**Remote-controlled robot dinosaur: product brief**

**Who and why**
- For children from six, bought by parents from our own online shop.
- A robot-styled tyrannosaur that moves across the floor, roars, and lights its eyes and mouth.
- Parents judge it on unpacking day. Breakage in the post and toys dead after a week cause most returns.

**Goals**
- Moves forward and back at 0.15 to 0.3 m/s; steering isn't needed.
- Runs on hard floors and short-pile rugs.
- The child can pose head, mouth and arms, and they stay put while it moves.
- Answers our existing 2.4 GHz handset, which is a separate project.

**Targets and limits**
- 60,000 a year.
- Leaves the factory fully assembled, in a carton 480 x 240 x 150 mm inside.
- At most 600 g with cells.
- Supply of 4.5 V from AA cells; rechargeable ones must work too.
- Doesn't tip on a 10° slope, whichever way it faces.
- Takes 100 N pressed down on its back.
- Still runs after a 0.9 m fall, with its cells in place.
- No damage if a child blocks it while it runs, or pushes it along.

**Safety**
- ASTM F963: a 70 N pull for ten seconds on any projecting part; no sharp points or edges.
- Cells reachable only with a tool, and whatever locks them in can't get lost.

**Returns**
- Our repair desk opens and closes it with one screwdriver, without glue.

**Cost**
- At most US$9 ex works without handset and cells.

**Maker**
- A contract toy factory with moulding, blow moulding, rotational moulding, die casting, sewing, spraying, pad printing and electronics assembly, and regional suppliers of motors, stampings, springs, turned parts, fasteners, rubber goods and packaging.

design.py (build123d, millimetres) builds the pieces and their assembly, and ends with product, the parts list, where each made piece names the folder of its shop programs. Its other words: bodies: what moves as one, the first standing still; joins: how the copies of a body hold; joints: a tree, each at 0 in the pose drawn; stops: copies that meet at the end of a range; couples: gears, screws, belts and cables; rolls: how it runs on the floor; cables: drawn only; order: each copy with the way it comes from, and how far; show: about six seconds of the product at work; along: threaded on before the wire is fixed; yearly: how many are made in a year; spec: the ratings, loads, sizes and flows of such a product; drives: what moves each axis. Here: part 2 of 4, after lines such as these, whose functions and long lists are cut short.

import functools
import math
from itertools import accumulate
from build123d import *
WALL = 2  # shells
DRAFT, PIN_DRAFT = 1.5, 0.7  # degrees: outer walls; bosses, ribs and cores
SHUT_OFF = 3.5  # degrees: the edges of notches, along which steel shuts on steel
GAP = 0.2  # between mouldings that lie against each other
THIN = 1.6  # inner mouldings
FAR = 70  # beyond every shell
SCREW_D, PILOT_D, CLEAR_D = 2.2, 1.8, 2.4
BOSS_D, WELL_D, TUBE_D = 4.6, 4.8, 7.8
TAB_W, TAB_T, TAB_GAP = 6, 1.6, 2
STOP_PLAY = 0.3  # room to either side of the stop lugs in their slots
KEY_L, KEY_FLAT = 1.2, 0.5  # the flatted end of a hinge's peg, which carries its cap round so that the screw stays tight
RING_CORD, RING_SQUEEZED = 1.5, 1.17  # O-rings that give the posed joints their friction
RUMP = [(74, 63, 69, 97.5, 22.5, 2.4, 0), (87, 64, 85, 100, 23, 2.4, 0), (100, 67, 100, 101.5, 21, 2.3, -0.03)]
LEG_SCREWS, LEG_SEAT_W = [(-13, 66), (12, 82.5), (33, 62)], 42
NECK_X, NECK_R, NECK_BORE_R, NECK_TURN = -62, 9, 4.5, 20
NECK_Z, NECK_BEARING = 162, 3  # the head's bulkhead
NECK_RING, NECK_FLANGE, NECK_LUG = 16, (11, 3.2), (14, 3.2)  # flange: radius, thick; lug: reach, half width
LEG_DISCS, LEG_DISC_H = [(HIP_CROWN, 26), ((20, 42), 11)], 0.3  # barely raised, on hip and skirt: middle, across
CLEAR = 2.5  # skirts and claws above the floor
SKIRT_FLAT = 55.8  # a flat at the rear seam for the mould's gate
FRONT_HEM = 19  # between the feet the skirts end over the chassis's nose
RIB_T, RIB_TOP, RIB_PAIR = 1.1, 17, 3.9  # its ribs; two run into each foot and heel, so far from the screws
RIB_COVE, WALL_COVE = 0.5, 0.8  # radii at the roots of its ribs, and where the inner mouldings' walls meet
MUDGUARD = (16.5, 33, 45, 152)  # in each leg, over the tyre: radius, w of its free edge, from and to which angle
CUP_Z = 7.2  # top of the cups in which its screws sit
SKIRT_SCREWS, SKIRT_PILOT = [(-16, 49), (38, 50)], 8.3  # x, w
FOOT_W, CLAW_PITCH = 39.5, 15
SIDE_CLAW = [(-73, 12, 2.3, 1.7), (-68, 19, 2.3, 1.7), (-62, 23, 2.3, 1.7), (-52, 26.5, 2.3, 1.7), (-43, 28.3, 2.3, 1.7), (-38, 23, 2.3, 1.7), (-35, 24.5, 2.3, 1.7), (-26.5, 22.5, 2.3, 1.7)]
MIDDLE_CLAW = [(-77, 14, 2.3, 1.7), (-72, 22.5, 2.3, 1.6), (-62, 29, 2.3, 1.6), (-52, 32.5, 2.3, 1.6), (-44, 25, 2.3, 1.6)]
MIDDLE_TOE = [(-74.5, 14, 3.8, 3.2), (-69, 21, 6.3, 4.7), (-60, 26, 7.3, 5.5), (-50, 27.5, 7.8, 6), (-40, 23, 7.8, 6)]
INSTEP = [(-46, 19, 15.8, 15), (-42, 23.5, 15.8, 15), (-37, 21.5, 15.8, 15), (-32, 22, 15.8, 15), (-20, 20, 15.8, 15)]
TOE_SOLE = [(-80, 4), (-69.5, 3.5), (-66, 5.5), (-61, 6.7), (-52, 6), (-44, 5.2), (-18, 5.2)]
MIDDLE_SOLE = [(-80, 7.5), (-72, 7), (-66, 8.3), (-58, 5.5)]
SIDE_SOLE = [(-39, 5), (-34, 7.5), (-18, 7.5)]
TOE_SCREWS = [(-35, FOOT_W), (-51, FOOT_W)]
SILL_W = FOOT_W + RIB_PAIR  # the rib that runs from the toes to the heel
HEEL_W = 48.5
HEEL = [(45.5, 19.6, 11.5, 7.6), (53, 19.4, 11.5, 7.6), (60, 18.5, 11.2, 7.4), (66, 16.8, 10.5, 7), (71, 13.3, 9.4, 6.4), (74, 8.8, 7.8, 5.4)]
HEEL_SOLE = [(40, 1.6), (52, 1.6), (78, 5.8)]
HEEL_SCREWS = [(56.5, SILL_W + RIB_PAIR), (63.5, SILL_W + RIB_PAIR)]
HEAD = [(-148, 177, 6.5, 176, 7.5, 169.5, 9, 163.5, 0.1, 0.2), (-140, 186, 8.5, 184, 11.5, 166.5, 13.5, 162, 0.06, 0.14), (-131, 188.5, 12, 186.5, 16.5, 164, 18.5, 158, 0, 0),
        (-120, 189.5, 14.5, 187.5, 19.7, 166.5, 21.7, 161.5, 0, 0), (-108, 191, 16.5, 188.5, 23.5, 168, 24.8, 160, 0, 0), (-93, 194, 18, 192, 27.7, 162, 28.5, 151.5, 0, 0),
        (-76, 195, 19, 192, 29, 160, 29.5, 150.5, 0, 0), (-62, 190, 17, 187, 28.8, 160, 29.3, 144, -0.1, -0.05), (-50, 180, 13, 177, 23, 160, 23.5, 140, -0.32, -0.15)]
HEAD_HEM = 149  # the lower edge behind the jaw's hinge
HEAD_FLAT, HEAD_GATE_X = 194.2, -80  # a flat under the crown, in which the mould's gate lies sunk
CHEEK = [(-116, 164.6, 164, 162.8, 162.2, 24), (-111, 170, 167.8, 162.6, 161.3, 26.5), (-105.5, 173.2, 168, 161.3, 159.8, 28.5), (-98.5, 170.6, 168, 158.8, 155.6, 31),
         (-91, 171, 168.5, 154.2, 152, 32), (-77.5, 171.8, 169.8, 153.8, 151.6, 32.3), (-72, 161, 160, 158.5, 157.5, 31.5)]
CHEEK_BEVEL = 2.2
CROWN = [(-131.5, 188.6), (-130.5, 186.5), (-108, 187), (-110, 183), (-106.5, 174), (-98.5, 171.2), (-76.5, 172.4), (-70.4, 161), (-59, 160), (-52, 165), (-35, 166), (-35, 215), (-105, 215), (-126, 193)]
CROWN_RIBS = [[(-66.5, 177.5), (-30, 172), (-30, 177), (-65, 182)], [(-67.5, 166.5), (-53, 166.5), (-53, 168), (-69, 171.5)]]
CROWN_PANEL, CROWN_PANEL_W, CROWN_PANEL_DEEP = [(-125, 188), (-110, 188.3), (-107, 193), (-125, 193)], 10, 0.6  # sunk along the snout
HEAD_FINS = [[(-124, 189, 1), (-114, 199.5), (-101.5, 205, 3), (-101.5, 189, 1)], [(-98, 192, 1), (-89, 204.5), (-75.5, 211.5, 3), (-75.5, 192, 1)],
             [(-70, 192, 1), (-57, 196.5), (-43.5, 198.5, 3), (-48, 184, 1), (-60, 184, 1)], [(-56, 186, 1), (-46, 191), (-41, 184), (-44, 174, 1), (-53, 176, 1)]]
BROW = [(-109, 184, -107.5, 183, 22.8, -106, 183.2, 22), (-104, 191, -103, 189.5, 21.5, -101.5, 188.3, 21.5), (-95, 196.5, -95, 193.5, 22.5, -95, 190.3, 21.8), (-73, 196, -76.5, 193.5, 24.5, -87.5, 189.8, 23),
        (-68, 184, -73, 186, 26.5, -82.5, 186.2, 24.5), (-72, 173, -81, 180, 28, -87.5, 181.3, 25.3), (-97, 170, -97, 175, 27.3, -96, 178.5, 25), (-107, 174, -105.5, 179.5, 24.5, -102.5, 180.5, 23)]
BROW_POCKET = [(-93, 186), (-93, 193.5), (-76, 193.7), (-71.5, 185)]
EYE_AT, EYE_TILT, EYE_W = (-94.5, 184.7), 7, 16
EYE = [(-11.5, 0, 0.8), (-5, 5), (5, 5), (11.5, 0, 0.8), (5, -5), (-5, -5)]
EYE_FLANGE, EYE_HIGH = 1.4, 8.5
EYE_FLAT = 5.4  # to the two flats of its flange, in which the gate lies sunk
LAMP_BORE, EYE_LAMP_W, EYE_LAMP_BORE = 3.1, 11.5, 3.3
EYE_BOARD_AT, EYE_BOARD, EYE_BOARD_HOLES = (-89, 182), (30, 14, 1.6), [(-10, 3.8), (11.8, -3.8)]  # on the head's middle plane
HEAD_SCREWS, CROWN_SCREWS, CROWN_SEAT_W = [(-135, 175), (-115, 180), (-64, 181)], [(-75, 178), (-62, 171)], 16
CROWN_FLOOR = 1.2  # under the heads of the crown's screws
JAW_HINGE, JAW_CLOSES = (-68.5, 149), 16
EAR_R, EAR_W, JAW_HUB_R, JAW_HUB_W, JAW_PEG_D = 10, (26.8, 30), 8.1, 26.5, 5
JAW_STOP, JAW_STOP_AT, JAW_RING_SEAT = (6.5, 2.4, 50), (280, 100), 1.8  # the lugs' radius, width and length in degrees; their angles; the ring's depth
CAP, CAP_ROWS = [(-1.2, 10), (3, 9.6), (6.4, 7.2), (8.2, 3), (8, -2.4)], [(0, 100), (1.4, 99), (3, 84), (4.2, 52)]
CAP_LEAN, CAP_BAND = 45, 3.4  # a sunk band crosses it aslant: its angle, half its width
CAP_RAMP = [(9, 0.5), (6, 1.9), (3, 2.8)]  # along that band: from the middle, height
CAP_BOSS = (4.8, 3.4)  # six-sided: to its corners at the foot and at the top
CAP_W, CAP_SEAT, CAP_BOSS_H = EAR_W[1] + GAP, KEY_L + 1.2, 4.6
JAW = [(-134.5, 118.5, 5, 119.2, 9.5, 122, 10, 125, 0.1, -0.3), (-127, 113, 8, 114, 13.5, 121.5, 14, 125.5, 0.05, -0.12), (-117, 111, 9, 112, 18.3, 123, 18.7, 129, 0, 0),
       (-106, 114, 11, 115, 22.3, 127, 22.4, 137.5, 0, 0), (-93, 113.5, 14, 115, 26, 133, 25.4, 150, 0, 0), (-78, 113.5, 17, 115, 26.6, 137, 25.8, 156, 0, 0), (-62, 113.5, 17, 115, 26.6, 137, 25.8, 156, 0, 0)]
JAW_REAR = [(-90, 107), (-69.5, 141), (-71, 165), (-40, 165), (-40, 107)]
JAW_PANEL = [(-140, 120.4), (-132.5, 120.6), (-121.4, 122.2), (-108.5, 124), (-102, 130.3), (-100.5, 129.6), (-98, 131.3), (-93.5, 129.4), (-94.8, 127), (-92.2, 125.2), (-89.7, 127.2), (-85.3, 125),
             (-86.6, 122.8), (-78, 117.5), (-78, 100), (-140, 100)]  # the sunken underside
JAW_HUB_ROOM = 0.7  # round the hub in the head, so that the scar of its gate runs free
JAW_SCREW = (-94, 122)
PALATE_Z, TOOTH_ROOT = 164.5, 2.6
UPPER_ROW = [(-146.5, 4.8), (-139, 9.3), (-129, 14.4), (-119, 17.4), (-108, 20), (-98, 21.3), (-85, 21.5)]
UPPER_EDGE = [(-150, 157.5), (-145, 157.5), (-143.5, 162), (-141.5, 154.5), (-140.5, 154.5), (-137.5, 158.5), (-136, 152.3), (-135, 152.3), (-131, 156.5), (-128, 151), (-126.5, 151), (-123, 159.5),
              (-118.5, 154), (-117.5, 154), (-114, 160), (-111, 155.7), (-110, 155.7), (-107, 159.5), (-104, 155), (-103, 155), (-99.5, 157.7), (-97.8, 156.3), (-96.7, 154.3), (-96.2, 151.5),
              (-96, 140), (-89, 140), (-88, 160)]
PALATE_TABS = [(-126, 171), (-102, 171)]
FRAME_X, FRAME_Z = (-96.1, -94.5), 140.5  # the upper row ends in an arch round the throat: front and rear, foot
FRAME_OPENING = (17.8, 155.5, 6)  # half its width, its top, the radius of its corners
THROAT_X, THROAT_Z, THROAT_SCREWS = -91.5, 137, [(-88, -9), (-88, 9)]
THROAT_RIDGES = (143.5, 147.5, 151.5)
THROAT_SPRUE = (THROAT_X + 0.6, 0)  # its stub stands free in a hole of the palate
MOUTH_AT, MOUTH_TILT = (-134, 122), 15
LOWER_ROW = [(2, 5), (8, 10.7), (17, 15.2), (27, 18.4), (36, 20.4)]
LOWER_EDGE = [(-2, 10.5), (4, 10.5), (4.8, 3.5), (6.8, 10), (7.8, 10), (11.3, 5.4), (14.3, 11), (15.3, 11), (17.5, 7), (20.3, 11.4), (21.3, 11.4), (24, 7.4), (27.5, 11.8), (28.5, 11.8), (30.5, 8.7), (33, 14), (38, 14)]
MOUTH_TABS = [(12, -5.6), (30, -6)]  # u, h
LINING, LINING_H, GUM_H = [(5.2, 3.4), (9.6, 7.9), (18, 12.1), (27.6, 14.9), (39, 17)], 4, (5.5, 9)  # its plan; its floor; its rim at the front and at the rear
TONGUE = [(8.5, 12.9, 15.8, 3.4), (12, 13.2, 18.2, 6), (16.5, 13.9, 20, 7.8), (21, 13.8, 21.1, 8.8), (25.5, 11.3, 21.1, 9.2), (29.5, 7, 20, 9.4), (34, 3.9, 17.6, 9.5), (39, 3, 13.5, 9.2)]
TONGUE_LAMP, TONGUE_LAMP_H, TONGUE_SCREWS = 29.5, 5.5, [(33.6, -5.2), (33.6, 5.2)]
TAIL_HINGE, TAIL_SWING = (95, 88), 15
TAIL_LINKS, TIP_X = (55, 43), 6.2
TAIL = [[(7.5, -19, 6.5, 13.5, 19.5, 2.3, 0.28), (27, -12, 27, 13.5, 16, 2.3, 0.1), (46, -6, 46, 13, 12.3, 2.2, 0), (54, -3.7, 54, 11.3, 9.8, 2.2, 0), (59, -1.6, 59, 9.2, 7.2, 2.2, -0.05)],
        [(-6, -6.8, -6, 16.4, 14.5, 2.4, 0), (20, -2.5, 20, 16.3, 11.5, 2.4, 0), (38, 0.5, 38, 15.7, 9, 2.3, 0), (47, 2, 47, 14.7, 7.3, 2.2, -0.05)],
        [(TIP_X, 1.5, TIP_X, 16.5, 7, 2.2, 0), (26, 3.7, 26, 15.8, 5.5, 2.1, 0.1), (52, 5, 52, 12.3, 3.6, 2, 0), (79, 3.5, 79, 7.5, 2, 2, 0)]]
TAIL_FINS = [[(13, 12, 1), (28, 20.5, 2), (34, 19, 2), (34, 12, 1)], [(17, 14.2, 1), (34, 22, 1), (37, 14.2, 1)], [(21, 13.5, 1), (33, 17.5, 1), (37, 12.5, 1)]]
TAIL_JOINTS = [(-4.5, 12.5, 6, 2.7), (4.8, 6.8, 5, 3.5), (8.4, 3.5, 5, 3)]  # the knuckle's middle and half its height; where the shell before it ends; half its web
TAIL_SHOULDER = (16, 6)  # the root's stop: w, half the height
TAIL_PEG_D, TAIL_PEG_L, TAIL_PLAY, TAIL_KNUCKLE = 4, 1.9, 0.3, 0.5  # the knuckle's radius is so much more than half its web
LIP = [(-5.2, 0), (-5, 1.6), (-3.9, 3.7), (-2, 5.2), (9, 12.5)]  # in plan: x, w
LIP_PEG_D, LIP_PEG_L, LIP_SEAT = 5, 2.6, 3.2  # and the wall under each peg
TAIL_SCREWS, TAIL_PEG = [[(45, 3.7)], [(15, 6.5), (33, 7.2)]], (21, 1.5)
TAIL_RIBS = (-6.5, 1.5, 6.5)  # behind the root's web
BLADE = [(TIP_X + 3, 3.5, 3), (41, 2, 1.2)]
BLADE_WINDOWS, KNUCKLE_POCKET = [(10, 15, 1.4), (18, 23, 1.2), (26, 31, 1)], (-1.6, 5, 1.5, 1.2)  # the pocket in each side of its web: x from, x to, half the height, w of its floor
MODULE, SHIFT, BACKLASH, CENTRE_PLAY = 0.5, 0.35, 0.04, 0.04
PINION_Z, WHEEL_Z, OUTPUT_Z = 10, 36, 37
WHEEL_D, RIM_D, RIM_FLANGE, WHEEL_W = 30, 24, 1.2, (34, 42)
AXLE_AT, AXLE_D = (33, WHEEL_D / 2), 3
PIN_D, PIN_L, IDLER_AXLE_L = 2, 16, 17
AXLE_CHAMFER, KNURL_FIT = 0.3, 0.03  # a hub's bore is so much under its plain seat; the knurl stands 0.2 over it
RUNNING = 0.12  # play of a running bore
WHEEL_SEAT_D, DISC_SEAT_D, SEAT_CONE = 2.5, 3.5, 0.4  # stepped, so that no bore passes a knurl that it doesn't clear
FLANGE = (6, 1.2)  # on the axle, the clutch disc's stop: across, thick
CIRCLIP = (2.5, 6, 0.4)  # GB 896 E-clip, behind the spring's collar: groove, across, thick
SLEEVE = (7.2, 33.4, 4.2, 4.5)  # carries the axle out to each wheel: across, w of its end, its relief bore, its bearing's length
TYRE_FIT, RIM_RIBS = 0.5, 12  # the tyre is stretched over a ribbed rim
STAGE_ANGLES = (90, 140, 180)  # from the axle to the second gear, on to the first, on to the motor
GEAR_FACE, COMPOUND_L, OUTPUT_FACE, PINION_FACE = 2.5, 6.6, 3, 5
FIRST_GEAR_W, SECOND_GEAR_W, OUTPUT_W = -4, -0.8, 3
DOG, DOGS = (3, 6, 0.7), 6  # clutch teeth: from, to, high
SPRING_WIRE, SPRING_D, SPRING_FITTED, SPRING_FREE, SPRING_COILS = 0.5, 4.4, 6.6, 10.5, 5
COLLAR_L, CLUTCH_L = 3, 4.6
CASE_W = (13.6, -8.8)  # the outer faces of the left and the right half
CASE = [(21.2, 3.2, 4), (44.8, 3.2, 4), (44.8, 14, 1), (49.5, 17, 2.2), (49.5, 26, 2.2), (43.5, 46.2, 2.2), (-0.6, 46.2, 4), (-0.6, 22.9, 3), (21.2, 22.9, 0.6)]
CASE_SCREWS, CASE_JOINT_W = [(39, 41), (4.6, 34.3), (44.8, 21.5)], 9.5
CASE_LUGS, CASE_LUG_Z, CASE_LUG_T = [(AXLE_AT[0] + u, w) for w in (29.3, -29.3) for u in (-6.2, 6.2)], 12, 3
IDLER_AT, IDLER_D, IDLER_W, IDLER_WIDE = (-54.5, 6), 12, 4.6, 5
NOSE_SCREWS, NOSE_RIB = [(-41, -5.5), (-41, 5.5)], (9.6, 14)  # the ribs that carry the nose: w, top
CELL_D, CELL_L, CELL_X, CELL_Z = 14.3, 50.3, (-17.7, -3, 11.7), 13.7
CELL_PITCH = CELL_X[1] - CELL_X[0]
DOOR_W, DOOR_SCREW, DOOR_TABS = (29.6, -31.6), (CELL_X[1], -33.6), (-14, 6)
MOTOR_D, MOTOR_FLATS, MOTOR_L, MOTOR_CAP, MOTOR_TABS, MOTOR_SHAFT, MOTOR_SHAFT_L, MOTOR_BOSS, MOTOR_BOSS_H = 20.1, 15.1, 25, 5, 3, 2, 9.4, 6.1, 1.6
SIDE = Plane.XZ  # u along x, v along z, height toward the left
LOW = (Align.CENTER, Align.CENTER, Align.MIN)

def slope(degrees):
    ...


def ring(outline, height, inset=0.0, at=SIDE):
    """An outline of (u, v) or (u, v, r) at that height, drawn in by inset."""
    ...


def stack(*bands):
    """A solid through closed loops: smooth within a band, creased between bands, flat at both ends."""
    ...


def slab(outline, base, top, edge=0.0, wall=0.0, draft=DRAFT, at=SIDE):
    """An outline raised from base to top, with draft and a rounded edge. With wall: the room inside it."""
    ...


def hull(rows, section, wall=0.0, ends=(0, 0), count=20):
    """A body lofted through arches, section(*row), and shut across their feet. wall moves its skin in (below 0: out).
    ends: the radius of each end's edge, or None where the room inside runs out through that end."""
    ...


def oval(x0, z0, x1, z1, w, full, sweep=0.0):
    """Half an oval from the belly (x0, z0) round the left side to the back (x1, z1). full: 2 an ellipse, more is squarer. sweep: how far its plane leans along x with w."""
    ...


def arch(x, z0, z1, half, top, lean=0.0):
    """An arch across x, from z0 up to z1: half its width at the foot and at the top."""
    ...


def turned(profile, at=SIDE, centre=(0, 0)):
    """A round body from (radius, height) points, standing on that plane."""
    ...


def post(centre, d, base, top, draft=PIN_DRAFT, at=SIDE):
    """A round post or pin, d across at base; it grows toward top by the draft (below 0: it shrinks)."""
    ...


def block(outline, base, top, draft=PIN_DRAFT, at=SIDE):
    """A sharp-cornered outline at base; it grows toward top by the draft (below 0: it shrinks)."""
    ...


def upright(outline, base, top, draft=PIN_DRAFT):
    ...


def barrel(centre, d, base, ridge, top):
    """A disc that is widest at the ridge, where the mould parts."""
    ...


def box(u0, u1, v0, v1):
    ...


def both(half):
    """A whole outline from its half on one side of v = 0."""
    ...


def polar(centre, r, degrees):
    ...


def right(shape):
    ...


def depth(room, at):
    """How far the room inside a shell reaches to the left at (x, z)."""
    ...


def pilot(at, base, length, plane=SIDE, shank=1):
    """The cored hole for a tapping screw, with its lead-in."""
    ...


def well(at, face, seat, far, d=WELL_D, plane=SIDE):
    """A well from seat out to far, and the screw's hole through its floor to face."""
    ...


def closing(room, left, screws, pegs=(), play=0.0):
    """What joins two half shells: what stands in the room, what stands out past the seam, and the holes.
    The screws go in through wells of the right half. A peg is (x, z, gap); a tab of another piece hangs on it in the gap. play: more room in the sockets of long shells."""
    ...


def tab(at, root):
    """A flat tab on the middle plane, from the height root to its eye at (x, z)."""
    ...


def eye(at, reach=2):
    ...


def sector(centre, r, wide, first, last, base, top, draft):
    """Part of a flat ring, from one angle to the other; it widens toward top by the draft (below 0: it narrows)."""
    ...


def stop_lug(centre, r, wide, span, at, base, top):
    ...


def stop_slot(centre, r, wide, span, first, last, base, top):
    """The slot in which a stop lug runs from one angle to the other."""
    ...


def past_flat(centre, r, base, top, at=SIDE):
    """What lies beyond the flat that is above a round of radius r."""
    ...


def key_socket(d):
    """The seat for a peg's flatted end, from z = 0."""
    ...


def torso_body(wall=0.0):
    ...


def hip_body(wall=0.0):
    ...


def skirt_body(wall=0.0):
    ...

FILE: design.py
@functools.cache
def make_leg_left():
    room = hip_body(WALL).fuse(skirt_body(WALL))
    ribs = [block(box(x - 2.1, x + 2.1, CUP_Z + 0.03, CUP_Z + SKIRT_PILOT + 2), w - 3, FAR, 0.6) for x, w in SKIRT_SCREWS]
    r, edge, *span = MUDGUARD
    mudguard = sector(AXLE_AT, r, RIB_T, *span, edge, FAR, 0.55)
    with BuildPart() as leg:
        add([hip_body(), skirt_body()])
        add([Pos(0, -LEG_DISC_H, 0) * (body & post(at, d, 50, FAR, -3)) for body, (at, d) in zip((hip_body(), skirt_body()), LEG_DISCS)])
        add(block(box(-50, 80, -5, CLEAR + 0.1), -1, FAR, 0.6), mode=Mode.SUBTRACT)
        add(block(box(SKIRT_FLAT, 70, -5, 30), -1, 20, 1), mode=Mode.SUBTRACT)
        add(room.cut(*ribs, mudguard, *(post(at, BOSS_D, LEG_SEAT_W, FAR) for at in LEG_SCREWS)), mode=Mode.SUBTRACT)
        add(torso_body(-0.3), mode=Mode.SUBTRACT)
        add(block(box(-40, -20, 0, FRONT_HEM - 0.3), SILL_W + 3, -1, 0.6), mode=Mode.SUBTRACT)  # the chassis's ribs pass here to nose, toes and heel
        add(block(box(44, 70, 0, RIB_TOP + GAP), SILL_W + 2 * RIB_PAIR + 1.5, -1, 0.6), mode=Mode.SUBTRACT)
        add(block(box(50, 70, 0, RIB_TOP + GAP), 24, -1, SHUT_OFF), mode=Mode.SUBTRACT)
        add([pilot(at, LEG_SEAT_W, depth(room, at) - LEG_SEAT_W - 1) for at in LEG_SCREWS], mode=Mode.SUBTRACT)
        add([pilot((x, -w), CUP_Z, SKIRT_PILOT, Plane.XY) for x, w in SKIRT_SCREWS], mode=Mode.SUBTRACT)
    return leg.part


def make_leg_right():
    return right(make_leg_left())


def claw(rows, wall=0.0, w=0.0, ends=(0, 0), floor=0.0):
    """An arched body along x that stands on the floor; its two ends lean in for draft."""
    middle, reach = (rows[0][0] + rows[-1][0]) / 2, (rows[-1][0] - rows[0][0]) / 2
    section = lambda x, top, half, narrow: arch(x, floor - bool(wall), top, half, narrow, slope(3) * (middle - x) / reach)
    return hull(rows, section, wall, ends, 26).moved(Location((0, -w, 0)))


def under(sole, inner=0.0, outer=FAR):
    return block([*sole, (sole[-1][0], -5), (sole[0][0], -5)], inner, outer, 0)


def hanging_bosses(screws):
    return [post((x, -w), BOSS_D, CUP_Z, 40, at=Plane.XY) for x, w in screws]


@functools.cache
def make_toes_left():
    room = claw(INSTEP, WALL, FOOT_W, (0, None)).fuse(claw(MIDDLE_TOE, WALL, FOOT_W, (0, None)))
    with BuildPart() as toes:
        add([claw(rows, w=FOOT_W) for rows in (INSTEP, MIDDLE_TOE, MIDDLE_CLAW)])
        add([claw(SIDE_CLAW, w=FOOT_W + side * CLAW_PITCH) for side in (-1, 1)])
        add(room.cut(*hanging_bosses(TOE_SCREWS)), mode=Mode.SUBTRACT)
        add([skirt_body(-GAP), under(TOE_SOLE)], mode=Mode.SUBTRACT)
        add(under(MIDDLE_SOLE, FOOT_W - 10, FOOT_W + 10), mode=Mode.SUBTRACT)
        add([under(SIDE_SOLE, FOOT_W + side * 10, FOOT_W + side * 20) for side in (-1, 1)], mode=Mode.SUBTRACT)
        add([pilot((x, -w), CUP_Z, 12, Plane.XY) for x, w in TOE_SCREWS], mode=Mode.SUBTRACT)
    return toes.part


def make_toes_right():
    return right(make_toes_left())


@functools.cache
def make_heel_left():
    with BuildPart() as heel:
        add(claw(HEEL, w=HEEL_W, ends=(0, 1.5)))
        add(claw(HEEL, THIN, HEEL_W, (None, 1.5)).cut(*hanging_bosses(HEEL_SCREWS)), mode=Mode.SUBTRACT)
        add([skirt_body(-GAP), under(HEEL_SOLE)], mode=Mode.SUBTRACT)
        add([pilot((x, -w), CUP_Z, SKIRT_PILOT, Plane.XY) for x, w in HEEL_SCREWS], mode=Mode.SUBTRACT)
    return heel.part


def make_heel_right():
    return right(make_heel_left())


# ---------------------------------------------------------------- head

MOUTH = Plane((MOUTH_AT[0], 0, MOUTH_AT[1]), x_dir=(1, 0, slope(MOUTH_TILT)), z_dir=(-slope(MOUTH_TILT), 0, 1))
EYE_PLANE = Plane((EYE_AT[0], 0, EYE_AT[1]), x_dir=(1, 0, slope(EYE_TILT)), z_dir=(0, -1, 0))


def head_section(x, top, w1, z1, w2, z2, w3, z3, sweep, lean):
    corners = [(0, top, 0), (w1, z1, 2), ((w1 + w2) / 2 + 1.2, (z1 + z2) / 2, 0), (w2, z2, 0.6), (w3, z2 - 1.5, 0.6), (w3, z3, 0.4), (0, z3 - w3 * slope(DRAFT), 0)]
    return [(Vector(x + sweep * w + lean * (z - 165), -w, z), r) for w, z, r in corners]


@functools.cache
def head_body(wall=0.0):
    """The skull; any body within or around it runs on below the lip."""
    return hull([(*row[:7], row[7] - 5 * bool(wall), *row[8:]) for row in HEAD], head_section, wall, (1.5, 5), 20)


def cheek(wall=0.0):
    """A faceted plate, bevelled all round; with wall, the pocket behind it."""
    def section(x, top, upper, lower, bottom, w):
        corners = [(12, top + 0.6 - wall), (w - CHEEK_BEVEL - wall, top - wall), (w - wall, upper - wall / 2), (w - wall, lower + wall / 2), (w - CHEEK_BEVEL - wall, bottom + wall), (12, bottom - 0.5 + wall)]
        lean = (x - CHEEK[4][0]) / (CHEEK[-1][0] - CHEEK[0][0]) * slope(15)
        return Wire.make_polygon([(x + (w - across) * lean, -across, z) for across, z in corners])
    return Solid.make_loft([section(*row) for row in (CHEEK[2:-1] if wall else CHEEK)], ruled=True)


def eye_outline(grow, base, top, draft):
    """The eye's outline, wider by grow at base; it grows toward top by the draft."""
    return stack([ring(EYE, h, -grow - abs(h - base) * slope(draft), EYE_PLANE) for h in (base, top)])


def head_half(left):
    room = head_body(WALL).fuse(cheek(WALL))
    inside, beyond, holes = closing(room, left, HEAD_SCREWS, [(*at, TAB_GAP) for at in PALATE_TABS])
    inside += [block(box(NECK_X - NECK_LUG[0] - 2, -35, NECK_Z + 0.2, NECK_Z + NECK_BEARING - 0.2), 0, 40, 0.55)]
    inside += [eye_outline(EYE_FLANGE + 1.5, EYE_W - WALL, 40, 1), *(post(at, TUBE_D, CROWN_SEAT_W - CROWN_FLOOR, FAR) for at in CROWN_SCREWS)]
    # the neck's lug meets this rib when the head has turned its full angle
    x, w = polar(polar((NECK_X, 0), NECK_LUG[0], 180 - NECK_TURN), NECK_LUG[1], 90 - NECK_TURN)
    inside += [block(box(x - 1.2, x + 1.2, NECK_Z + 1, NECK_Z + NECK_BEARING + NECK_FLANGE[1]), w + 0.03, 40, 0.55)]
    inside += [turned([(0, EAR_W[0]), (EAR_R + 2, EAR_W[0]), (EAR_R + 6, EAR_W[1] + 2), (0, EAR_W[1] + 2)], SIDE, JAW_HINGE)]  # blends the ear into the wall
    if left:
        posts = [(EYE_BOARD_AT[0] - u, EYE_BOARD_AT[1] + v) for u, v in EYE_BOARD_HOLES]
        inside += [post(at, BOSS_D, EYE_BOARD[2] / 2, FAR) for at in posts]
        holes += [pilot(at, EYE_BOARD[2] / 2, 12) for at in posts]
    r, floor = EYE_LAMP_BORE / 2, EYE_W - WALL
    holes += [turned([(0, floor - 0.2), (r + 1, floor - 0.2), (r, floor + 0.8), (r, 20), (0, 20)], SIDE, EYE_AT)]  # leads the eye's lamp in as the head closes
    ear = post(JAW_HINGE, 2 * EAR_R, EAR_W[1], 15, DRAFT)
    with BuildPart() as half:
        add([head_body(), cheek()])
        add(ear & block(box(JAW_HINGE[0] + 2, -30, 125, 170), 0, 40, -1))
        add(block(box(JAW_HINGE[0] - 2, -30, 125, HEAD_HEM + 0.5), -1, 40, -1), mode=Mode.SUBTRACT)
        add(block(box(-110, -50, HEAD_FLAT, 200), -1, 20, 1), mode=Mode.SUBTRACT)
        add(room.cut(*inside), mode=Mode.SUBTRACT)
        add(ear & post(JAW_HINGE, 3 * EAR_R, EAR_W[0], 40, 0))
        add(post(JAW_HINGE, 2 * (JAW_HUB_R + JAW_HUB_ROOM), EAR_W[0], 14, 1), mode=Mode.SUBTRACT)
        add(post(JAW_HINGE, 2 * EAR_R + 0.4, EAR_W[1], 40, 1), mode=Mode.SUBTRACT)
        add(beyond)
        add(eye_outline(EYE_FLANGE + 0.15, EYE_W, 35, 1), mode=Mode.SUBTRACT)
        add([*holes, *(well(at, CROWN_SEAT_W - CROWN_FLOOR, CROWN_SEAT_W, 40, BOSS_D + 0.4) for at in CROWN_SCREWS)], mode=Mode.SUBTRACT)
        add(post((NECK_X, 0), NECK_RING + 2 * RING_SQUEEZED, NECK_Z - 1, NECK_Z + NECK_BEARING + 1, 0, Plane.XY), mode=Mode.SUBTRACT)
        add([post(JAW_HINGE, JAW_PEG_D + 0.3, 25, 35, 0), post(JAW_HINGE, JAW_PEG_D + 2 * RING_SQUEEZED, EAR_W[1] - JAW_RING_SEAT, 35, 0)], mode=Mode.SUBTRACT)
        add([stop_slot(JAW_HINGE, *JAW_STOP, at - JAW_CLOSES, at, EAR_W[0] - 0.5, 35) for at in JAW_STOP_AT], mode=Mode.SUBTRACT)
    return half.part


def make_head_left():
    return head_half(True)


def make_head_right():
    return right(head_half(False))


def brow():
    """The faceted surround of the eye."""
    loop = lambda points, pull=0.0: [(Vector(x + (EYE_AT[0] - x) * pull, -w, z + (EYE_AT[1] - z) * pull), 0.4) for x, z, w in points]
    loops = [loop([(*row[:2], -1) for row in BROW], -0.05), loop([(*row[:2], row[4] - 3) for row in BROW]), loop([row[2:5] for row in BROW]),
             loop([(*row[5:7], row[7] - 0.6) for row in BROW], 0.3), loop([(*row[5:7], 19) for row in BROW], 0.5)]
    return stack(*zip(loops, loops[1:]))


@functools.cache
def crown_half():
    sleeve = eye_outline(EYE_FLANGE - 0.1, EYE_W + EYE_FLANGE + 0.05, 35, 1)  # bears on the eye's flange
    with BuildPart() as crown:
        add([head_body(-WALL), brow()])
        add(block(CROWN, 0, 40, -0.6), mode=Mode.INTERSECT)
        add(block(CROWN_PANEL, CROWN_PANEL_W, 40, 1).cut(head_body(CROWN_PANEL_DEEP - WALL)), mode=Mode.SUBTRACT)
        add([head_body(-WALL - 1.1) & block(rib, 0, 40, -1) for rib in CROWN_RIBS])
        add([slab(fin, 0, 3.2, 2) for fin in HEAD_FINS])
        add(head_body(-0.15).fuse(block(BROW_POCKET, 5, 21, -2)).cut(sleeve, *(post(at, BOSS_D, CROWN_SEAT_W, FAR) for at in CROWN_SCREWS)), mode=Mode.SUBTRACT)
        add(eye_outline(0.4, EYE_W, 32, -DRAFT), mode=Mode.SUBTRACT)
        add([pilot(at, CROWN_SEAT_W, 6) for at in CROWN_SCREWS], mode=Mode.SUBTRACT)
    return crown.part


def make_crown_left():
    return crown_half()


def make_crown_right():
    with BuildPart() as crown:
        add(crown_half())
        add(post(HEAD_SCREWS[-1], WELL_D + 0.8, 10, 40, -0.7), mode=Mode.SUBTRACT)  # lets the driver reach the head's rear screw
    return right(crown.part)


def dome(outline, base, high, at, wall=0.0):
    """A low dome over an outline; with wall, the room under it."""
    middle = [sum(p[k] for p in outline) / len(outline) for k in (0, 1)]

    def loop(share):
        angle = math.radians(6 + 72 * share)
        size = math.cos(angle) / math.cos(math.radians(6))
        return [(at.from_local_coords((*middle, 0)) * (1 - size) + p * size + at.z_dir * (base + (high - wall) * (math.sin(angle) - 0.1) / 0.88), r * size) for p, r in ring(outline, 0, wall, at)]
    return [loop(k / 12) for k in range(13)]


def make_eye():
    shoulder = 4.5
    with BuildPart() as lens:
        add(stack([ring(EYE, h, h / 30 - EYE_FLANGE, Plane.XY) for h in (0, EYE_FLANGE)]))
        add(upright(box(-20, 20, -EYE_FLAT, EYE_FLAT), 0, EYE_HIGH, -2), mode=Mode.INTERSECT)
        for wall, mode in ((0, Mode.ADD), (1.3, Mode.SUBTRACT)):
            top = dome([(u * 0.98, v * 0.97, *r) for u, v, *r in EYE], shoulder, EYE_HIGH - shoulder, Plane.XY, wall)
            add(stack([ring(EYE, 0.5 - wall, wall, Plane.XY), top[0]], top), mode=mode)
    return lens.part


def make_jaw_cap_left():
    """Turns with the jaw and keeps its friction ring in the head's ear."""
    outline = [*CAP, *((-u, -v) for u, v in CAP)]
    facets = [Wire.make_polygon([(u * size / 100, v * size / 100, h) for u, v in outline]) for h, size in CAP_ROWS]
    boss = [Wire.make_polygon([(*polar((0, 0), r, CAP_LEAN + 60 * k), h) for k in range(6)]) for r, h in zip(CAP_BOSS, (1.5, CAP_BOSS_H))]
    above = [*CAP_RAMP, *((-u, h) for u, h in CAP_RAMP[::-1]), (-CAP_RAMP[0][0], 6), (CAP_RAMP[0][0], 6)]
    band = block(above, -12, 12, 0, Plane.YZ) & upright(box(-CAP_BAND, CAP_BAND, -13, 13), -0.5, 6, 6)
    with BuildPart() as cap:
        add(Solid.make_loft(facets, ruled=True))
        add(Rot(0, 0, CAP_LEAN) * band, mode=Mode.SUBTRACT)
        add(Solid.make_loft(boss, ruled=True))
        add([key_socket(JAW_PEG_D), well((0, 0), KEY_L, CAP_SEAT, CAP_BOSS_H + 1, WELL_D - 0.3, Plane.XY)], mode=Mode.SUBTRACT)
    return cap.part


def make_jaw_cap_right():
    return make_jaw_cap_left().mirror(Plane.YZ)


def jaw_section(x, bottom, w1, z1, w2, z2, w3, z3, sweep, lean):
    corners = [(0, bottom, 0), (w1, z1, 2), (w2, z2, 0.6), (w3, z3, 0.4), (0, z3 + w3 * slope(DRAFT), 0)]
    return [(Vector(x + sweep * w + lean * (z - 120), -w, z), r) for w, z, r in corners]


def jaw_body(wall=0.0):
    return hull([(*row[:7], row[7] + 5 * bool(wall), *row[8:]) for row in JAW], jaw_section, wall, (1.5, None), 32)


def in_mouth(u, h):
    point = MOUTH.from_local_coords((u, 0, h))
    return point.X, point.Z


def jaw_half(left):
    room = jaw_body(WALL + 0.2)
    inside, beyond, holes = closing(room, left, [JAW_SCREW], [(*in_mouth(*at), TAB_GAP) for at in MOUTH_TABS])
    r, end = JAW_PEG_D / 2, CAP_W + KEY_L
    with BuildPart() as half:
        add(jaw_body())
        add(block(JAW_PANEL, -1, 40, 1).cut(jaw_body(0.7)), mode=Mode.SUBTRACT)
        add(block(JAW_REAR, -1, 40, 1), mode=Mode.SUBTRACT)
        add(room.cut(*inside), mode=Mode.SUBTRACT)
        add(barrel(JAW_HINGE, 2 * JAW_HUB_R, JAW_HUB_W - 3.6, JAW_HUB_W - 1.5, JAW_HUB_W))
        add(turned([(0, JAW_HUB_W), (r + 0.05, JAW_HUB_W), (r, end - 0.3), (r - 0.3, end), (0, end)], SIDE, JAW_HINGE))
        add([stop_lug(JAW_HINGE, *JAW_STOP, at, JAW_HUB_W, EAR_W[1] - 0.5) for at in JAW_STOP_AT])
        add(beyond)
        add([*holes, pilot(JAW_HINGE, end, -6.5), past_flat(JAW_HINGE, r, CAP_W - 0.1, end + 1)], mode=Mode.SUBTRACT)
    return half.part


def make_jaw_left():
    return jaw_half(True)


def make_jaw_right():
    return right(jaw_half(False))


def tooth_row(plan, edge, root, tip, floor):
    """A row of teeth on its plate: a tapering wall round the plan, open at the back, cut to the edge."""
    way, back = math.copysign(1, tip - root), edge[-1][0] + 9
    reaching = both([*plan[:-1], (back, plan[-1][1] + 0.5)])
    with BuildPart() as room:
        add(upright([(p.X, p.Y) for p, _ in ring(reaching, 0, TOOTH_ROOT, Plane.XY)], root, tip + way, 1.5))
        fillet(room.edges().filter_by_position(Axis.Z, root - 0.1, root + 0.1), RIB_COVE)
    with BuildPart() as row:
        add(upright(both(plan), root - way * floor, tip, -2))
        add(room.part, mode=Mode.SUBTRACT)
        add(block([*edge, (back, edge[-1][1]), (back, tip + 5 * way), (edge[0][0], tip + 5 * way)], -40, 40, 0), mode=Mode.SUBTRACT)
        notch = [(0, edge[0][1] - way * 4.5), (3.2, edge[0][1] + way * 0.3), (-3.2, edge[0][1] + way * 0.3)]
        add(block(notch, plan[0][0] - 2, plan[0][0] + 4, 0, Plane.YZ), mode=Mode.SUBTRACT)
    return row.part


def throat_frame():
    half, top, r = FRAME_OPENING
    with BuildSketch(Plane.YZ.offset(FRAME_X[0] - 1)) as opening:
        Polygon((-half - 0.5, FRAME_Z - 1), (half + 0.5, FRAME_Z - 1), (half, top), (-half, top), align=None)
        fillet(opening.vertices().group_by(Axis.Y)[-1], r)
    wide = UPPER_ROW[-1][1] - TOOTH_ROOT / 2
    return upright(box(*FRAME_X, -wide, wide), PALATE_Z + 0.5, FRAME_Z, -0.6).cut(Solid.extrude(opening.sketch.face(), (5, 0, 0)))


def make_upper_teeth():
    with BuildPart() as teeth:
        add(tooth_row(UPPER_ROW, UPPER_EDGE, PALATE_Z, 139, THIN))
        add(throat_frame())
        add([tab(at, PALATE_Z + 1) for at in PALATE_TABS])
        add([eye(at) for at in PALATE_TABS], mode=Mode.SUBTRACT)
        add([post(at, CLEAR_D, PALATE_Z - 1, PALATE_Z + 3, 0, Plane.XY) for at in THROAT_SCREWS], mode=Mode.SUBTRACT)
        add(post(THROAT_SPRUE, 3, PALATE_Z - 1, PALATE_Z + 3, 0, Plane.XY), mode=Mode.SUBTRACT)
    return teeth.part

def make_throat():
    half, front, back = UPPER_ROW[-1][1] - TOOTH_ROOT - RIB_COVE - 0.1, FRAME_X[1] + GAP, THROAT_X + THIN
    with BuildPart() as throat:
        with BuildSketch(Plane.XY.offset(PALATE_Z)) as outline:
            Polygon(*both([(back, half), (front, half - 0.1), (front, half - THIN - 0.1), (THROAT_X - 0.4, half - THIN - 0.2)]), align=None)
            fillet(outline.vertices().group_by(Axis.X)[-1], 2)
        extrude(amount=PALATE_Z - THROAT_Z, dir=(0, 0, -1), taper=0.6)
        for k, z in enumerate(THROAT_RIDGES, 1):
            add(upright(box(THROAT_X - 0.4 - 0.6 * k, THROAT_X + 0.5, 1 - half, half - 1), PALATE_Z, z, -0.6))
        add([post(at, BOSS_D + 0.4, PALATE_Z, PALATE_Z - 10.5, -0.7, Plane.XY) for at in THROAT_SCREWS])
        add([pilot(at, PALATE_Z, -9, Plane.XY) for at in THROAT_SCREWS], mode=Mode.SUBTRACT)
    return throat.part


def make_lower_teeth():
    with BuildPart() as teeth:
        add(tooth_row(LOWER_ROW, LOWER_EDGE, 0, 15, THIN))
        add([tab(at, -1) for at in MOUTH_TABS])
        add([eye(at) for at in MOUTH_TABS], mode=Mode.SUBTRACT)
        add([post(at, CLEAR_D, -3, 1, 0, Plane.XY) for at in TONGUE_SCREWS], mode=Mode.SUBTRACT)
    return teeth.part


def make_lining():
    """The floor of the mouth, with a low gum along the teeth, and a turret for the lamp inside the tongue's root."""
    plan, (front, _), (rear, wide) = both(LINING), LINING[0], LINING[-1]
    inset = lambda outline, by: [(p.X, p.Y) for p, _ in ring(outline, 0, by, Plane.XY)]
    open_plan, seat = both([*LINING[:-1], (rear + 9, wide + 2)]), TONGUE_LAMP_H + 1
    with BuildPart() as lining:
        add(upright(plan, 0, GUM_H[1] + 1, -1))
        add(upright(inset(open_plan, THIN + 0.1), LINING_H, GUM_H[1] + 2, 2), mode=Mode.SUBTRACT)
        add(block([(front - 1, GUM_H[0]), (rear + 1, GUM_H[1]), (rear + 1, 20), (front - 1, 20)], -30, 30, 0), mode=Mode.SUBTRACT)
        add(post((TONGUE_LAMP, 0), 6.8, seat + 1.3, LINING_H - 0.5, 2, Plane.XY))
        add(upright(inset(open_plan, THIN), -1, LINING_H - THIN, -2), mode=Mode.SUBTRACT)  # the lamp's leads run under the floor
        add([post((TONGUE_LAMP, 0), 4.1, seat, 0, 1, Plane.XY), post((TONGUE_LAMP, 0), LAMP_BORE, 0, seat + 2, 0, Plane.XY)], mode=Mode.SUBTRACT)
        add([post(at, BOSS_D, 0, LINING_H + 1, 0, Plane.XY) for at in TONGUE_SCREWS], mode=Mode.SUBTRACT)
    return lining.part


def tongue_body(wall=0.0):
    middle, reach = (TONGUE[0][0] + TONGUE[-1][0]) / 2, (TONGUE[-1][0] - TONGUE[0][0]) / 2

    def section(u, edge, back, half):
        foot, high = edge - 0.6 * bool(wall), back - edge
        quarter = [(-half, foot), (-0.95 * half, edge + 0.35 * high), (-0.7 * half, edge + 0.78 * high), (-0.27 * half, back)]
        return [(Vector(u + slope(6) * (middle - u) / reach * (h - edge), v, h), 0) for v, h in (*quarter, *((-v, h) for v, h in quarter[::-1]))]
    return hull(TONGUE, section, wall, (1.6, 0), 14)


def make_tongue():
    """A hollow blade that arches forward from its root. The root holds the lining down, and two posts pass through it to the screws."""
    posts = [post(at, BOSS_D - 0.3, 0, 30, 0.6, Plane.XY) for at in TONGUE_SCREWS]
    below = lambda h: upright(box(0, 45, -20, 20), -1, h, 0)
    with BuildPart() as tongue:
        add(tongue_body())
        add(tongue_body(THIN).cut(*posts), mode=Mode.SUBTRACT)
        add(below(LINING_H), mode=Mode.SUBTRACT)
        add([p & below(10) for p in posts])
        add([pilot(at, 0, 11, Plane.XY) for at in TONGUE_SCREWS], mode=Mode.SUBTRACT)
    return tongue.part


# ---------------------------------------------------------------- tail

def peg_bore(hinge, k, d=TAIL_PEG_D, length=TAIL_PEG_L):
    middle, half = TAIL_JOINTS[k][:2]
    z, reach = hinge[1] + middle, half + length + TAIL_PLAY
    return post((hinge[0], 0), d + TAIL_PLAY, z - reach, z + reach, 0, Plane.XY)


def tail_socket(hinge, k):
    """The two shelves in which the next section's pegs turn, and the cuts: their bores, and the window for its web. The last window's sides stop the soft tip."""
    middle, half, end, web = TAIL_JOINTS[k]
    x, z, web = hinge[0], hinge[1] + middle, web + (0.05 if k else STOP_PLAY)
    shelves = [block(box(x - 3.6, x + end + 2, *sorted((z + way * (half + 0.35), z + way * (half + 9)))), 0, 30, 0.6) for way in (-1, 1)]
    side = lambda reach: (x + reach, -web / math.cos(math.radians(TAIL_SWING)) - reach * slope(TAIL_SWING))
    window = upright([(x + 1, 1), side(1), side(end + 2), (x + end + 2, 1)], z - half - GAP, z + half + GAP, 0)
    return shelves, [peg_bore(hinge, k), window]


def knuckle(k, x=0.0, d=TAIL_PEG_D, length=TAIL_PEG_L):
    """Half of an upright barrel with a peg at each end."""
    middle, half, _, web = TAIL_JOINTS[k]
    r, tip = d / 2, half + length
    profile = [(0, tip), (r - 0.3, tip), (r, tip - 0.3), (r, half), (web + TAIL_KNUCKLE, half)]
    whole = turned([(u, middle + h) for u, h in (*profile, *((u, -h) for u, h in profile[::-1]))], Plane.XY, (x, 0))
    return whole & block(box(x - 9, x + 9, -20, 20), 0, 9, 0)


def tail_tongue(k, reach):
    """Half of the knuckle, on a web that reaches back to its section."""
    middle, half, _, web = TAIL_JOINTS[k]
    return knuckle(k).fuse(block(box(0, reach, middle - half, middle + half), 0, web, 0))


def stop_face(k, sweep, w):
    """x, y of the face that lies flat on the end of the shell before it at the end of the swing."""
    lean = math.radians(TAIL_SWING) + math.atan(sweep)
    return (TAIL_JOINTS[k][2] + 0.04) / math.cos(lean) + w * math.tan(lean), -w


def tail_root_half(left):
    room = hull(TAIL[0], oval, WALL - 0.2, (0, 1))
    room = room.fillet(WALL_COVE, room.faces().sort_by(Axis.X)[0].edges().filter_by(GeomType.BSPLINE))
    inside, beyond, holes = closing(room, left, TAIL_SCREWS[0], [(*TAIL_PEG, 0)])
    inside += [block(box(0, TAIL_PEG[0] - 1.6, z - 0.7, z + 0.7), 0, 30, 0.6) for z in TAIL_RIBS]
    pad = [stop_face(0, RUMP[-1][-1], w) for w in (0, TAIL_SHOULDER[0])]
    shoulder = upright([*pad, (pad[1][0] + 3, pad[1][1]), (pad[1][0] + 3, 0)], *(TAIL_JOINTS[0][0] + way * TAIL_SHOULDER[1] for way in (-1, 1)), 0)
    (middle, half, *_), step = TAIL_JOINTS[1], TAIL_LINKS[0] + LIP[0][0] - 0.6
    beside = lambda x, near, draft: [block(box(x, 70, *sorted((middle + way * near, middle + way * 20))), -1, 30, draft) for way in (-1, 1)]
    with BuildPart() as root:
        add([hull(TAIL[0], oval, 0, (0, 1)), slab(TAIL_FINS[0], 0, 2.2, 1.5), tail_tongue(0, 10), shoulder])
        add(beside(step, half - 0.1, 1), mode=Mode.SUBTRACT)  # flats for the next section's lips
        add(knuckle(1, TAIL_LINKS[0], LIP_PEG_D, LIP_PEG_L))
        add(room.cut(*inside, *beside(step - THIN, half - LIP_SEAT, 0.6)), mode=Mode.SUBTRACT)
        add(beyond)
        add(holes, mode=Mode.SUBTRACT)
    return root.part


def make_tail_root_left():
    return tail_root_half(True)


def make_tail_root_right():
    return right(tail_root_half(False))


def tail_middle_half(left):
    room = hull(TAIL[1], oval, WALL - 0.2, (0, 1))
    inside, beyond, holes = closing(room, left, TAIL_SCREWS[1])
    shelves, socket = tail_socket((TAIL_LINKS[1], 0), 2)
    middle, half, *_ = TAIL_JOINTS[1]
    back = [stop_face(1, TAIL[0][-1][-1], w) for w in (-1, 20)]
    ahead = lambda more: [*((x + more, y) for x, y in back), (-10, -20), (-10, 1)]
    with BuildPart() as section:
        add([hull(TAIL[1], oval, 0, (0, 1)), slab(TAIL_FINS[1], 0, 2.2, 1.5)])
        add(room.cut(*inside, *shelves, upright(ahead(WALL), -20, 30, 0)), mode=Mode.SUBTRACT)
        add(upright([(LIP[0][0] - 0.1, 1), *((x, -w) for x, w in LIP[1:]), (LIP[-1][0], -20), (-10, -20), (-10, 1)], -20, 30, 0), mode=Mode.SUBTRACT)
        add(upright(ahead(0), -20, 30, 0) & block(box(-15, 15, middle - half - GAP, middle + half + GAP), 0, 25, 0.6), mode=Mode.SUBTRACT)  # the mouth; its back wall is the stop
        add(beyond)
        add([*holes, *socket, peg_bore((0, 0), 1, LIP_PEG_D, LIP_PEG_L)], mode=Mode.SUBTRACT)
    return section.part


def make_tail_middle_left():
    return tail_middle_half(True)


def make_tail_middle_right():
    return right(tail_middle_half(False))


@functools.cache
def make_tail_knuckle():
    """The last hinge. The soft tip is moulded over its blade and through the windows: 75 mm2 of TPE in shear, 220 N."""
    middle = TAIL_JOINTS[2][0]
    section = lambda x, half, thick: Wire.make_polygon([(x, -w, middle + way * (half - w * slope(DRAFT))) for w, way in ((0, -1), (thick, -1), (thick, 1), (0, 1))])
    *span, high, floor = KNUCKLE_POCKET
    with BuildPart() as half:
        add([tail_tongue(2, BLADE[0][0]), Solid.make_loft([section(*row) for row in BLADE], ruled=True)])
        add([block(box(x0, x1, middle - h, middle + h), 0, 5, DRAFT) for x0, x1, h in BLADE_WINDOWS], mode=Mode.SUBTRACT)
        add(block(box(*span, middle - high, middle + high), floor, 5, DRAFT), mode=Mode.SUBTRACT)
        mirror(about=Plane.XZ)
    return half.part


def tip_body():
    with BuildPart() as body:
        add([hull(TAIL[2], oval, 0, (0, 1)), slab(TAIL_FINS[2], 0, 1.8, 1.2)])
        mirror(about=Plane.XZ)
    return body.part


def make_tail_tip():
    with BuildPart() as tip:
        add(tip_body())
        add(make_tail_knuckle(), mode=Mode.SUBTRACT)
    return tip.part


# ---------------------------------------------------------------- wheel drive

MESHES = [(OUTPUT_Z, PINION_Z), (WHEEL_Z, PINION_Z), (WHEEL_Z, PINION_Z)]
SHAFTS, PHASES = [AXLE_AT], [0]  # axle, second gear, first gear, motor; how each is turned so that its teeth mesh
for (driven, driving), angle in zip(MESHES, STAGE_ANGLES):
    SHAFTS.append(polar(SHAFTS[-1], MODULE * (driven + driving) / 2 + CENTRE_PLAY, angle))
    PHASES.append(angle + 180 - (180 - driven * (angle - PHASES[-1])) / driving)
MOTOR_AT = SHAFTS[-1]
# Along the axle, in w: its ends, which bottom in the wheels; the disc's seat; the clip's inner face
AXLE_END, DISC_W, CIRCLIP_W = WHEEL_W[1] - THIN, OUTPUT_W + OUTPUT_FACE, OUTPUT_W - SPRING_FITTED - COLLAR_L
GROOVE_W = (CIRCLIP_W - CIRCLIP[2], CIRCLIP_W + 0.05)


def toothed(teeth):
    """The face of an involute spur gear, 20 degrees; pinions are shifted out and wheels in."""
    shift, pressure = SHIFT if teeth == PINION_Z else -SHIFT, math.radians(20)
    pitch = MODULE * teeth / 2
    base, root, tip = pitch * math.cos(pressure), pitch + MODULE * (shift - 1.25), pitch + MODULE * (shift + 1)
    involute = lambda a: math.tan(a) - a
    half = lambda r: math.degrees((MODULE * (math.pi / 2 + 2 * shift * math.tan(pressure)) - BACKLASH * (shift < 0)) / (2 * pitch) + involute(pressure) - involute(math.acos(min(base / r, 1))))
    start, edges = max(base, root), []
    for middle in (360 * k / teeth for k in range(teeth)):
        spot = lambda r, way, turn=0: polar((0, 0), r, middle + turn + way * half(r))
        for way in (-1, 1):
            edges += [Edge.make_three_point_arc(*(spot(r, way) for r in (start, (start + tip) / 2, tip)))]
            edges += [Edge.make_line(spot(root, way), spot(start, way))] if start > root else []
        edges += [Edge.make_line(spot(tip, -1), spot(tip, 1)), Edge.make_line(spot(root, 1), spot(root, -1, 360 / teeth))]
    return Face(Wire(edges))


def bore(d, base, top):
    """A bore along z with a lead-in at its base."""
    way = math.copysign(1, top - base)
    return turned([(0, base), (d / 2 + 0.25, base), (d / 2, base + way * 0.25), (d / 2, top), (0, top)], Plane.XY)


def make_pinion():
    with BuildPart() as pinion:
        extrude(toothed(PINION_Z), PINION_FACE + 1, dir=(0, 0, 1))
        add(bore(MOTOR_SHAFT - KNURL_FIT, 0, PINION_FACE), mode=Mode.SUBTRACT)  # blind: it stops on the shaft's end
    return pinion.part


def make_compound_gear():
    with BuildPart() as gear:
        extrude(toothed(WHEEL_Z), GEAR_FACE, dir=(0, 0, 1))
        extrude(toothed(PINION_Z), COMPOUND_L, dir=(0, 0, 1))
        add(bore(PIN_D + RUNNING, 0, COMPOUND_L), mode=Mode.SUBTRACT)
    return gear.part


def dogs(z, more=0.0):
    """The clutch's ring of V-shaped teeth on the face at z."""
    tooth = block([(-DOG[2] - more - 0.2, z - 0.2), (DOG[2] + more + 0.2, z - 0.2), (0.1, z + DOG[2] + more - 0.1), (-0.1, z + DOG[2] + more - 0.1)], DOG[0] - 2 * more, DOG[1] + 2 * more, 0, Plane.YZ)
    return [tooth.rotate(Axis.Z, 360 * k / DOGS) for k in range(DOGS)]


def make_output_gear():
    with BuildPart() as gear:
        extrude(toothed(OUTPUT_Z), OUTPUT_FACE, dir=(0, 0, 1))
        add(dogs(OUTPUT_FACE))
        add(bore(AXLE_D + RUNNING, OUTPUT_FACE, 0), mode=Mode.SUBTRACT)
    return gear.part


def make_clutch_disc():
    with BuildPart() as disc:
        add(turned([(0, 0), (7, 0), (6.95, 2.2), (3.5, 2.2), (3.4, CLUTCH_L), (0, CLUTCH_L)], Plane.XY))
        add([*dogs(0, 0.03), bore(DISC_SEAT_D - KNURL_FIT, CLUTCH_L, 0)], mode=Mode.SUBTRACT)
    return disc.part


def make_spring_collar():
    with BuildPart() as collar:
        add(post((0, 0), 6.4, 0, COLLAR_L, -1, Plane.XY))
        add(bore(AXLE_D + RUNNING, 0, COLLAR_L), mode=Mode.SUBTRACT)
    return collar.part


def make_clutch_spring():
    with BuildPart() as spring:
        Cylinder(SPRING_D / 2, SPRING_FITTED, align=LOW)
        Cylinder(SPRING_D / 2 - SPRING_WIRE, SPRING_FITTED, align=LOW, mode=Mode.SUBTRACT)
    return spring.part


def rod(d, length, edge):
    with BuildPart() as pin:
        Cylinder(d / 2, length, align=LOW)
        chamfer(pin.edges().filter_by(GeomType.CIRCLE), edge)
    return pin.part


def axle_profile():
    """Radius and w, from the right end to the left, without the clip's groove."""
    seat, r, flange = WHEEL_SEAT_D / 2, AXLE_D / 2, DISC_W + CLUTCH_L
    end = [(r, SLEEVE[1] + 0.1), (seat, SLEEVE[1] + 0.1 + SEAT_CONE), (seat, AXLE_END - AXLE_CHAMFER), (seat - AXLE_CHAMFER, AXLE_END), (0, AXLE_END)]
    middle = [(r, DISC_W), (DISC_SEAT_D / 2, DISC_W + SEAT_CONE), (DISC_SEAT_D / 2, flange), (FLANGE[0] / 2, flange), (FLANGE[0] / 2, flange + FLANGE[1]), (r, flange + FLANGE[1])]
    return [*((u, -w) for u, w in end[::-1]), *middle, *end]


def make_axle():
    with BuildPart() as axle:
        add(turned(axle_profile(), Plane.XY))
        add(turned([(u, GROOVE_W[k]) for u, k in ((CIRCLIP[0] / 2, 0), (AXLE_D, 0), (AXLE_D, 1), (CIRCLIP[0] / 2, 1))], Plane.XY), mode=Mode.SUBTRACT)
    return axle.part


def make_idler_axle():
    return rod(PIN_D, IDLER_AXLE_L, AXLE_CHAMFER)


def make_pin():
    return rod(PIN_D, PIN_L, 0.2)


def make_wheel():
    r, wide = RIM_D / 2, WHEEL_W[1] - WHEEL_W[0]
    with BuildPart() as wheel:
        add(turned([(0, 0), (2.8, 0), (2.95, wide - THIN), (r - THIN - 0.15, wide - THIN), (r - THIN, 0), (r + RIM_FLANGE, 0), (r + RIM_FLANGE - 0.02, RIM_FLANGE), (r + 0.05, RIM_FLANGE),
                    (r - 0.07, wide - 0.4), (r - 0.5, wide), (0, wide)], Plane.XY))
        fillet(wheel.edges().filter_by(GeomType.CIRCLE).filter_by_position(Axis.Z, wide - THIN - 0.1, wide - THIN + 0.1), WALL_COVE)
        add([post(polar((0, 0), r - 0.2, 360 * k / RIM_RIBS), 1.2, RIM_FLANGE, wide - 1, -1.5, Plane.XY) for k in range(RIM_RIBS)])  # bite into the tyre
        add(bore(WHEEL_SEAT_D - KNURL_FIT, 0, AXLE_END - WHEEL_W[0]), mode=Mode.SUBTRACT)  # blind: it stops on the axle's end
    return wheel.part


def make_tyre():
    r, wide = WHEEL_D / 2, WHEEL_W[1] - WHEEL_W[0]
    with BuildPart() as tyre:
        add(turned([((RIM_D - TYRE_FIT) / 2, RIM_FLANGE), (r - 0.6, RIM_FLANGE), (r, RIM_FLANGE + 0.6), (r, wide - 0.6), (r - 0.6, wide), ((RIM_D - TYRE_FIT) / 2, wide)], Plane.XY))
    return tyre.part


def make_idler():
    r = IDLER_D / 2
    with BuildPart() as idler:
        add(turned([(0, 0), (r - 0.5, 0), (r, 0.5), (r - 0.06, IDLER_WIDE - 0.5), (r - 0.5, IDLER_WIDE), (0, IDLER_WIDE)], Plane.XY))
        add([bore(PIN_D - KNURL_FIT, 0, IDLER_AXLE_L / 2 - IDLER_W), turned([(2.5, 0), (r - 1.5, 0), (r - 1.7, 3), (2.7, 3)], Plane.XY)], mode=Mode.SUBTRACT)
    return idler.part


def motor_can(d, top, length, draft=0.0):
    with BuildSketch(Plane.XY.offset(top)) as outline:
        Circle(d / 2)
        Rectangle(d + 1, MOTOR_FLATS + d - MOTOR_D, mode=Mode.INTERSECT)
    return Solid.extrude_taper(outline.sketch.face(), (0, 0, -length), draft) if draft else Solid.extrude(outline.sketch.face(), (0, 0, -length))


def placed(at, w, turn=0.0, way=1):
    """Stands a round piece on the side plane at (x, z), w to the left, its z toward the left (way 1) or the right."""
    return Plane((at[0], -w, at[1]), x_dir=(math.cos(math.radians(turn)), 0, math.sin(math.radians(turn))), z_dir=(0, -way, 0)).location


def case_body(base, top, wall=0.0):
    with BuildSketch(SIDE.offset(base)) as outline:
        Polygon(*(p[:2] for p in CASE), align=None)
        for x, z, r in CASE:
            fillet(outline.vertices().sort_by_distance((x, z, 0))[0], r)
        if wall:
            offset(amount=-wall)
    return Solid.extrude_taper(outline.sketch.face(), (0, base - top, 0), 1)


def case_half(left):
    face = CASE_W[not left]
    way = math.copysign(1, face)
    inner = face - way * THIN
    seats = [w + (COMPOUND_L + 0.15 if left else -0.15) for w in (SECOND_GEAR_W, FIRST_GEAR_W)]
    pin_end = CASE_W[1] + 1 + (PIN_L + 0.3) * left
    lugs, lug_top = [(x, w) for x, w in CASE_LUGS if w * way > 0], CASE_LUG_Z + CASE_LUG_T
    with BuildPart() as half:
        add(case_body(0, face))
        add(case_body(0, inner, THIN), mode=Mode.SUBTRACT)
        fillet(half.edges().filter_by_position(Axis.Y, -inner - 0.1, 0.1 - inner), WALL_COVE)
        add([post(at, 4, w, inner + way * 0.5) for at, w in zip(SHAFTS[1:3], seats)])
        add(post(AXLE_AT, SLEEVE[0], way * SLEEVE[1], face - way * 0.5))
        add([block(box(x - 3.4, x + 3.4, CASE_LUG_Z + 0.04, lug_top - 0.04), w + way * 3, face - way * 0.5, 0.6) for x, w in lugs])
        if left:
            add([post(at, BOSS_D, CASE_JOINT_W, inner + 0.5) for at in CASE_SCREWS])
            add([post(at, CLEAR_D, face, 0) for at in CASE_SCREWS], mode=Mode.SUBTRACT)
        else:
            add([post(at, BOSS_D - 0.4, CASE_JOINT_W, inner - 0.5, 0.6) for at in CASE_SCREWS])
            add(motor_can(MOTOR_D + 3.1, 0.5, 9.5, 0.7).moved(placed(MOTOR_AT, face)))
            seat = motor_can(MOTOR_D + 0.05, 0, 11, -0.6)
            add(seat.fillet(WALL_COVE, seat.faces().sort_by(Axis.Z)[-1].edges()).moved(placed(MOTOR_AT, face)), mode=Mode.SUBTRACT)
            add([post(MOTOR_AT, MOTOR_BOSS + 0.1, face - 1, inner + 1, 0), *(pilot(at, CASE_JOINT_W, -16) for at in CASE_SCREWS)], mode=Mode.SUBTRACT)
        add([post(at, PIN_D + 0.05, 0, pin_end, 0) for at in SHAFTS[1:3]], mode=Mode.SUBTRACT)
        relief, neck = SLEEVE[2] / 2, SLEEVE[1] - SLEEVE[3]
        way_in = [(0, 0), (relief + neck * slope(0.55), 0), (relief, neck - 1), ((AXLE_D + RUNNING) / 2, neck), ((AXLE_D + RUNNING) / 2, 40), (0, 40)]
        add(turned([(r, way * w) for r, w in way_in], SIDE, AXLE_AT), mode=Mode.SUBTRACT)
        for x, w in lugs:
            add([post((x, -w), CLEAR_D, CASE_LUG_Z - 1, lug_top + 1, 0, Plane.XY), block(box(x - CLEAR_D / 2, x + CLEAR_D / 2, CASE_LUG_Z - 1, lug_top + 1), w, w + way * 4, 0)], mode=Mode.SUBTRACT)
    return half.part


def make_gearbox_left():
    return case_half(True)


def make_gearbox_right():
    return case_half(False)


# ---------------------------------------------------------------- chassis

CUPS = [(x, side * w) for x, w in (*SKIRT_SCREWS, *TOE_SCREWS, *HEEL_SCREWS) for side in (-1, 1)] + NOSE_SCREWS
CONTACTS = [(CELL_X[0], 1, 1), (CELL_X[2], -1, 1), (CELL_X[0] + CELL_PITCH / 2, -1, 2), (CELL_X[1] + CELL_PITCH / 2, 1, 2)]  # x, side of the bay, cells
BAY_X = (CELL_X[0] - CELL_PITCH / 2, CELL_X[2] + CELL_PITCH / 2)


def door_outline(more, slide=0.0):
    x0, x1, y0, y1, ear = BAY_X[0] + GAP - more, BAY_X[1] - GAP + more, -DOOR_W[0] - more - slide, -DOOR_W[1] + more, DOOR_SCREW[1] - 3.4 - more - slide
    return [(x0, y0), (DOOR_SCREW[0] - 5 - more, y0), (DOOR_SCREW[0] - 5 - more, ear), (DOOR_SCREW[0] + 5 + more, ear), (DOOR_SCREW[0] + 5 + more, y0), (x1, y0), (x1, y1), (x0, y1)]
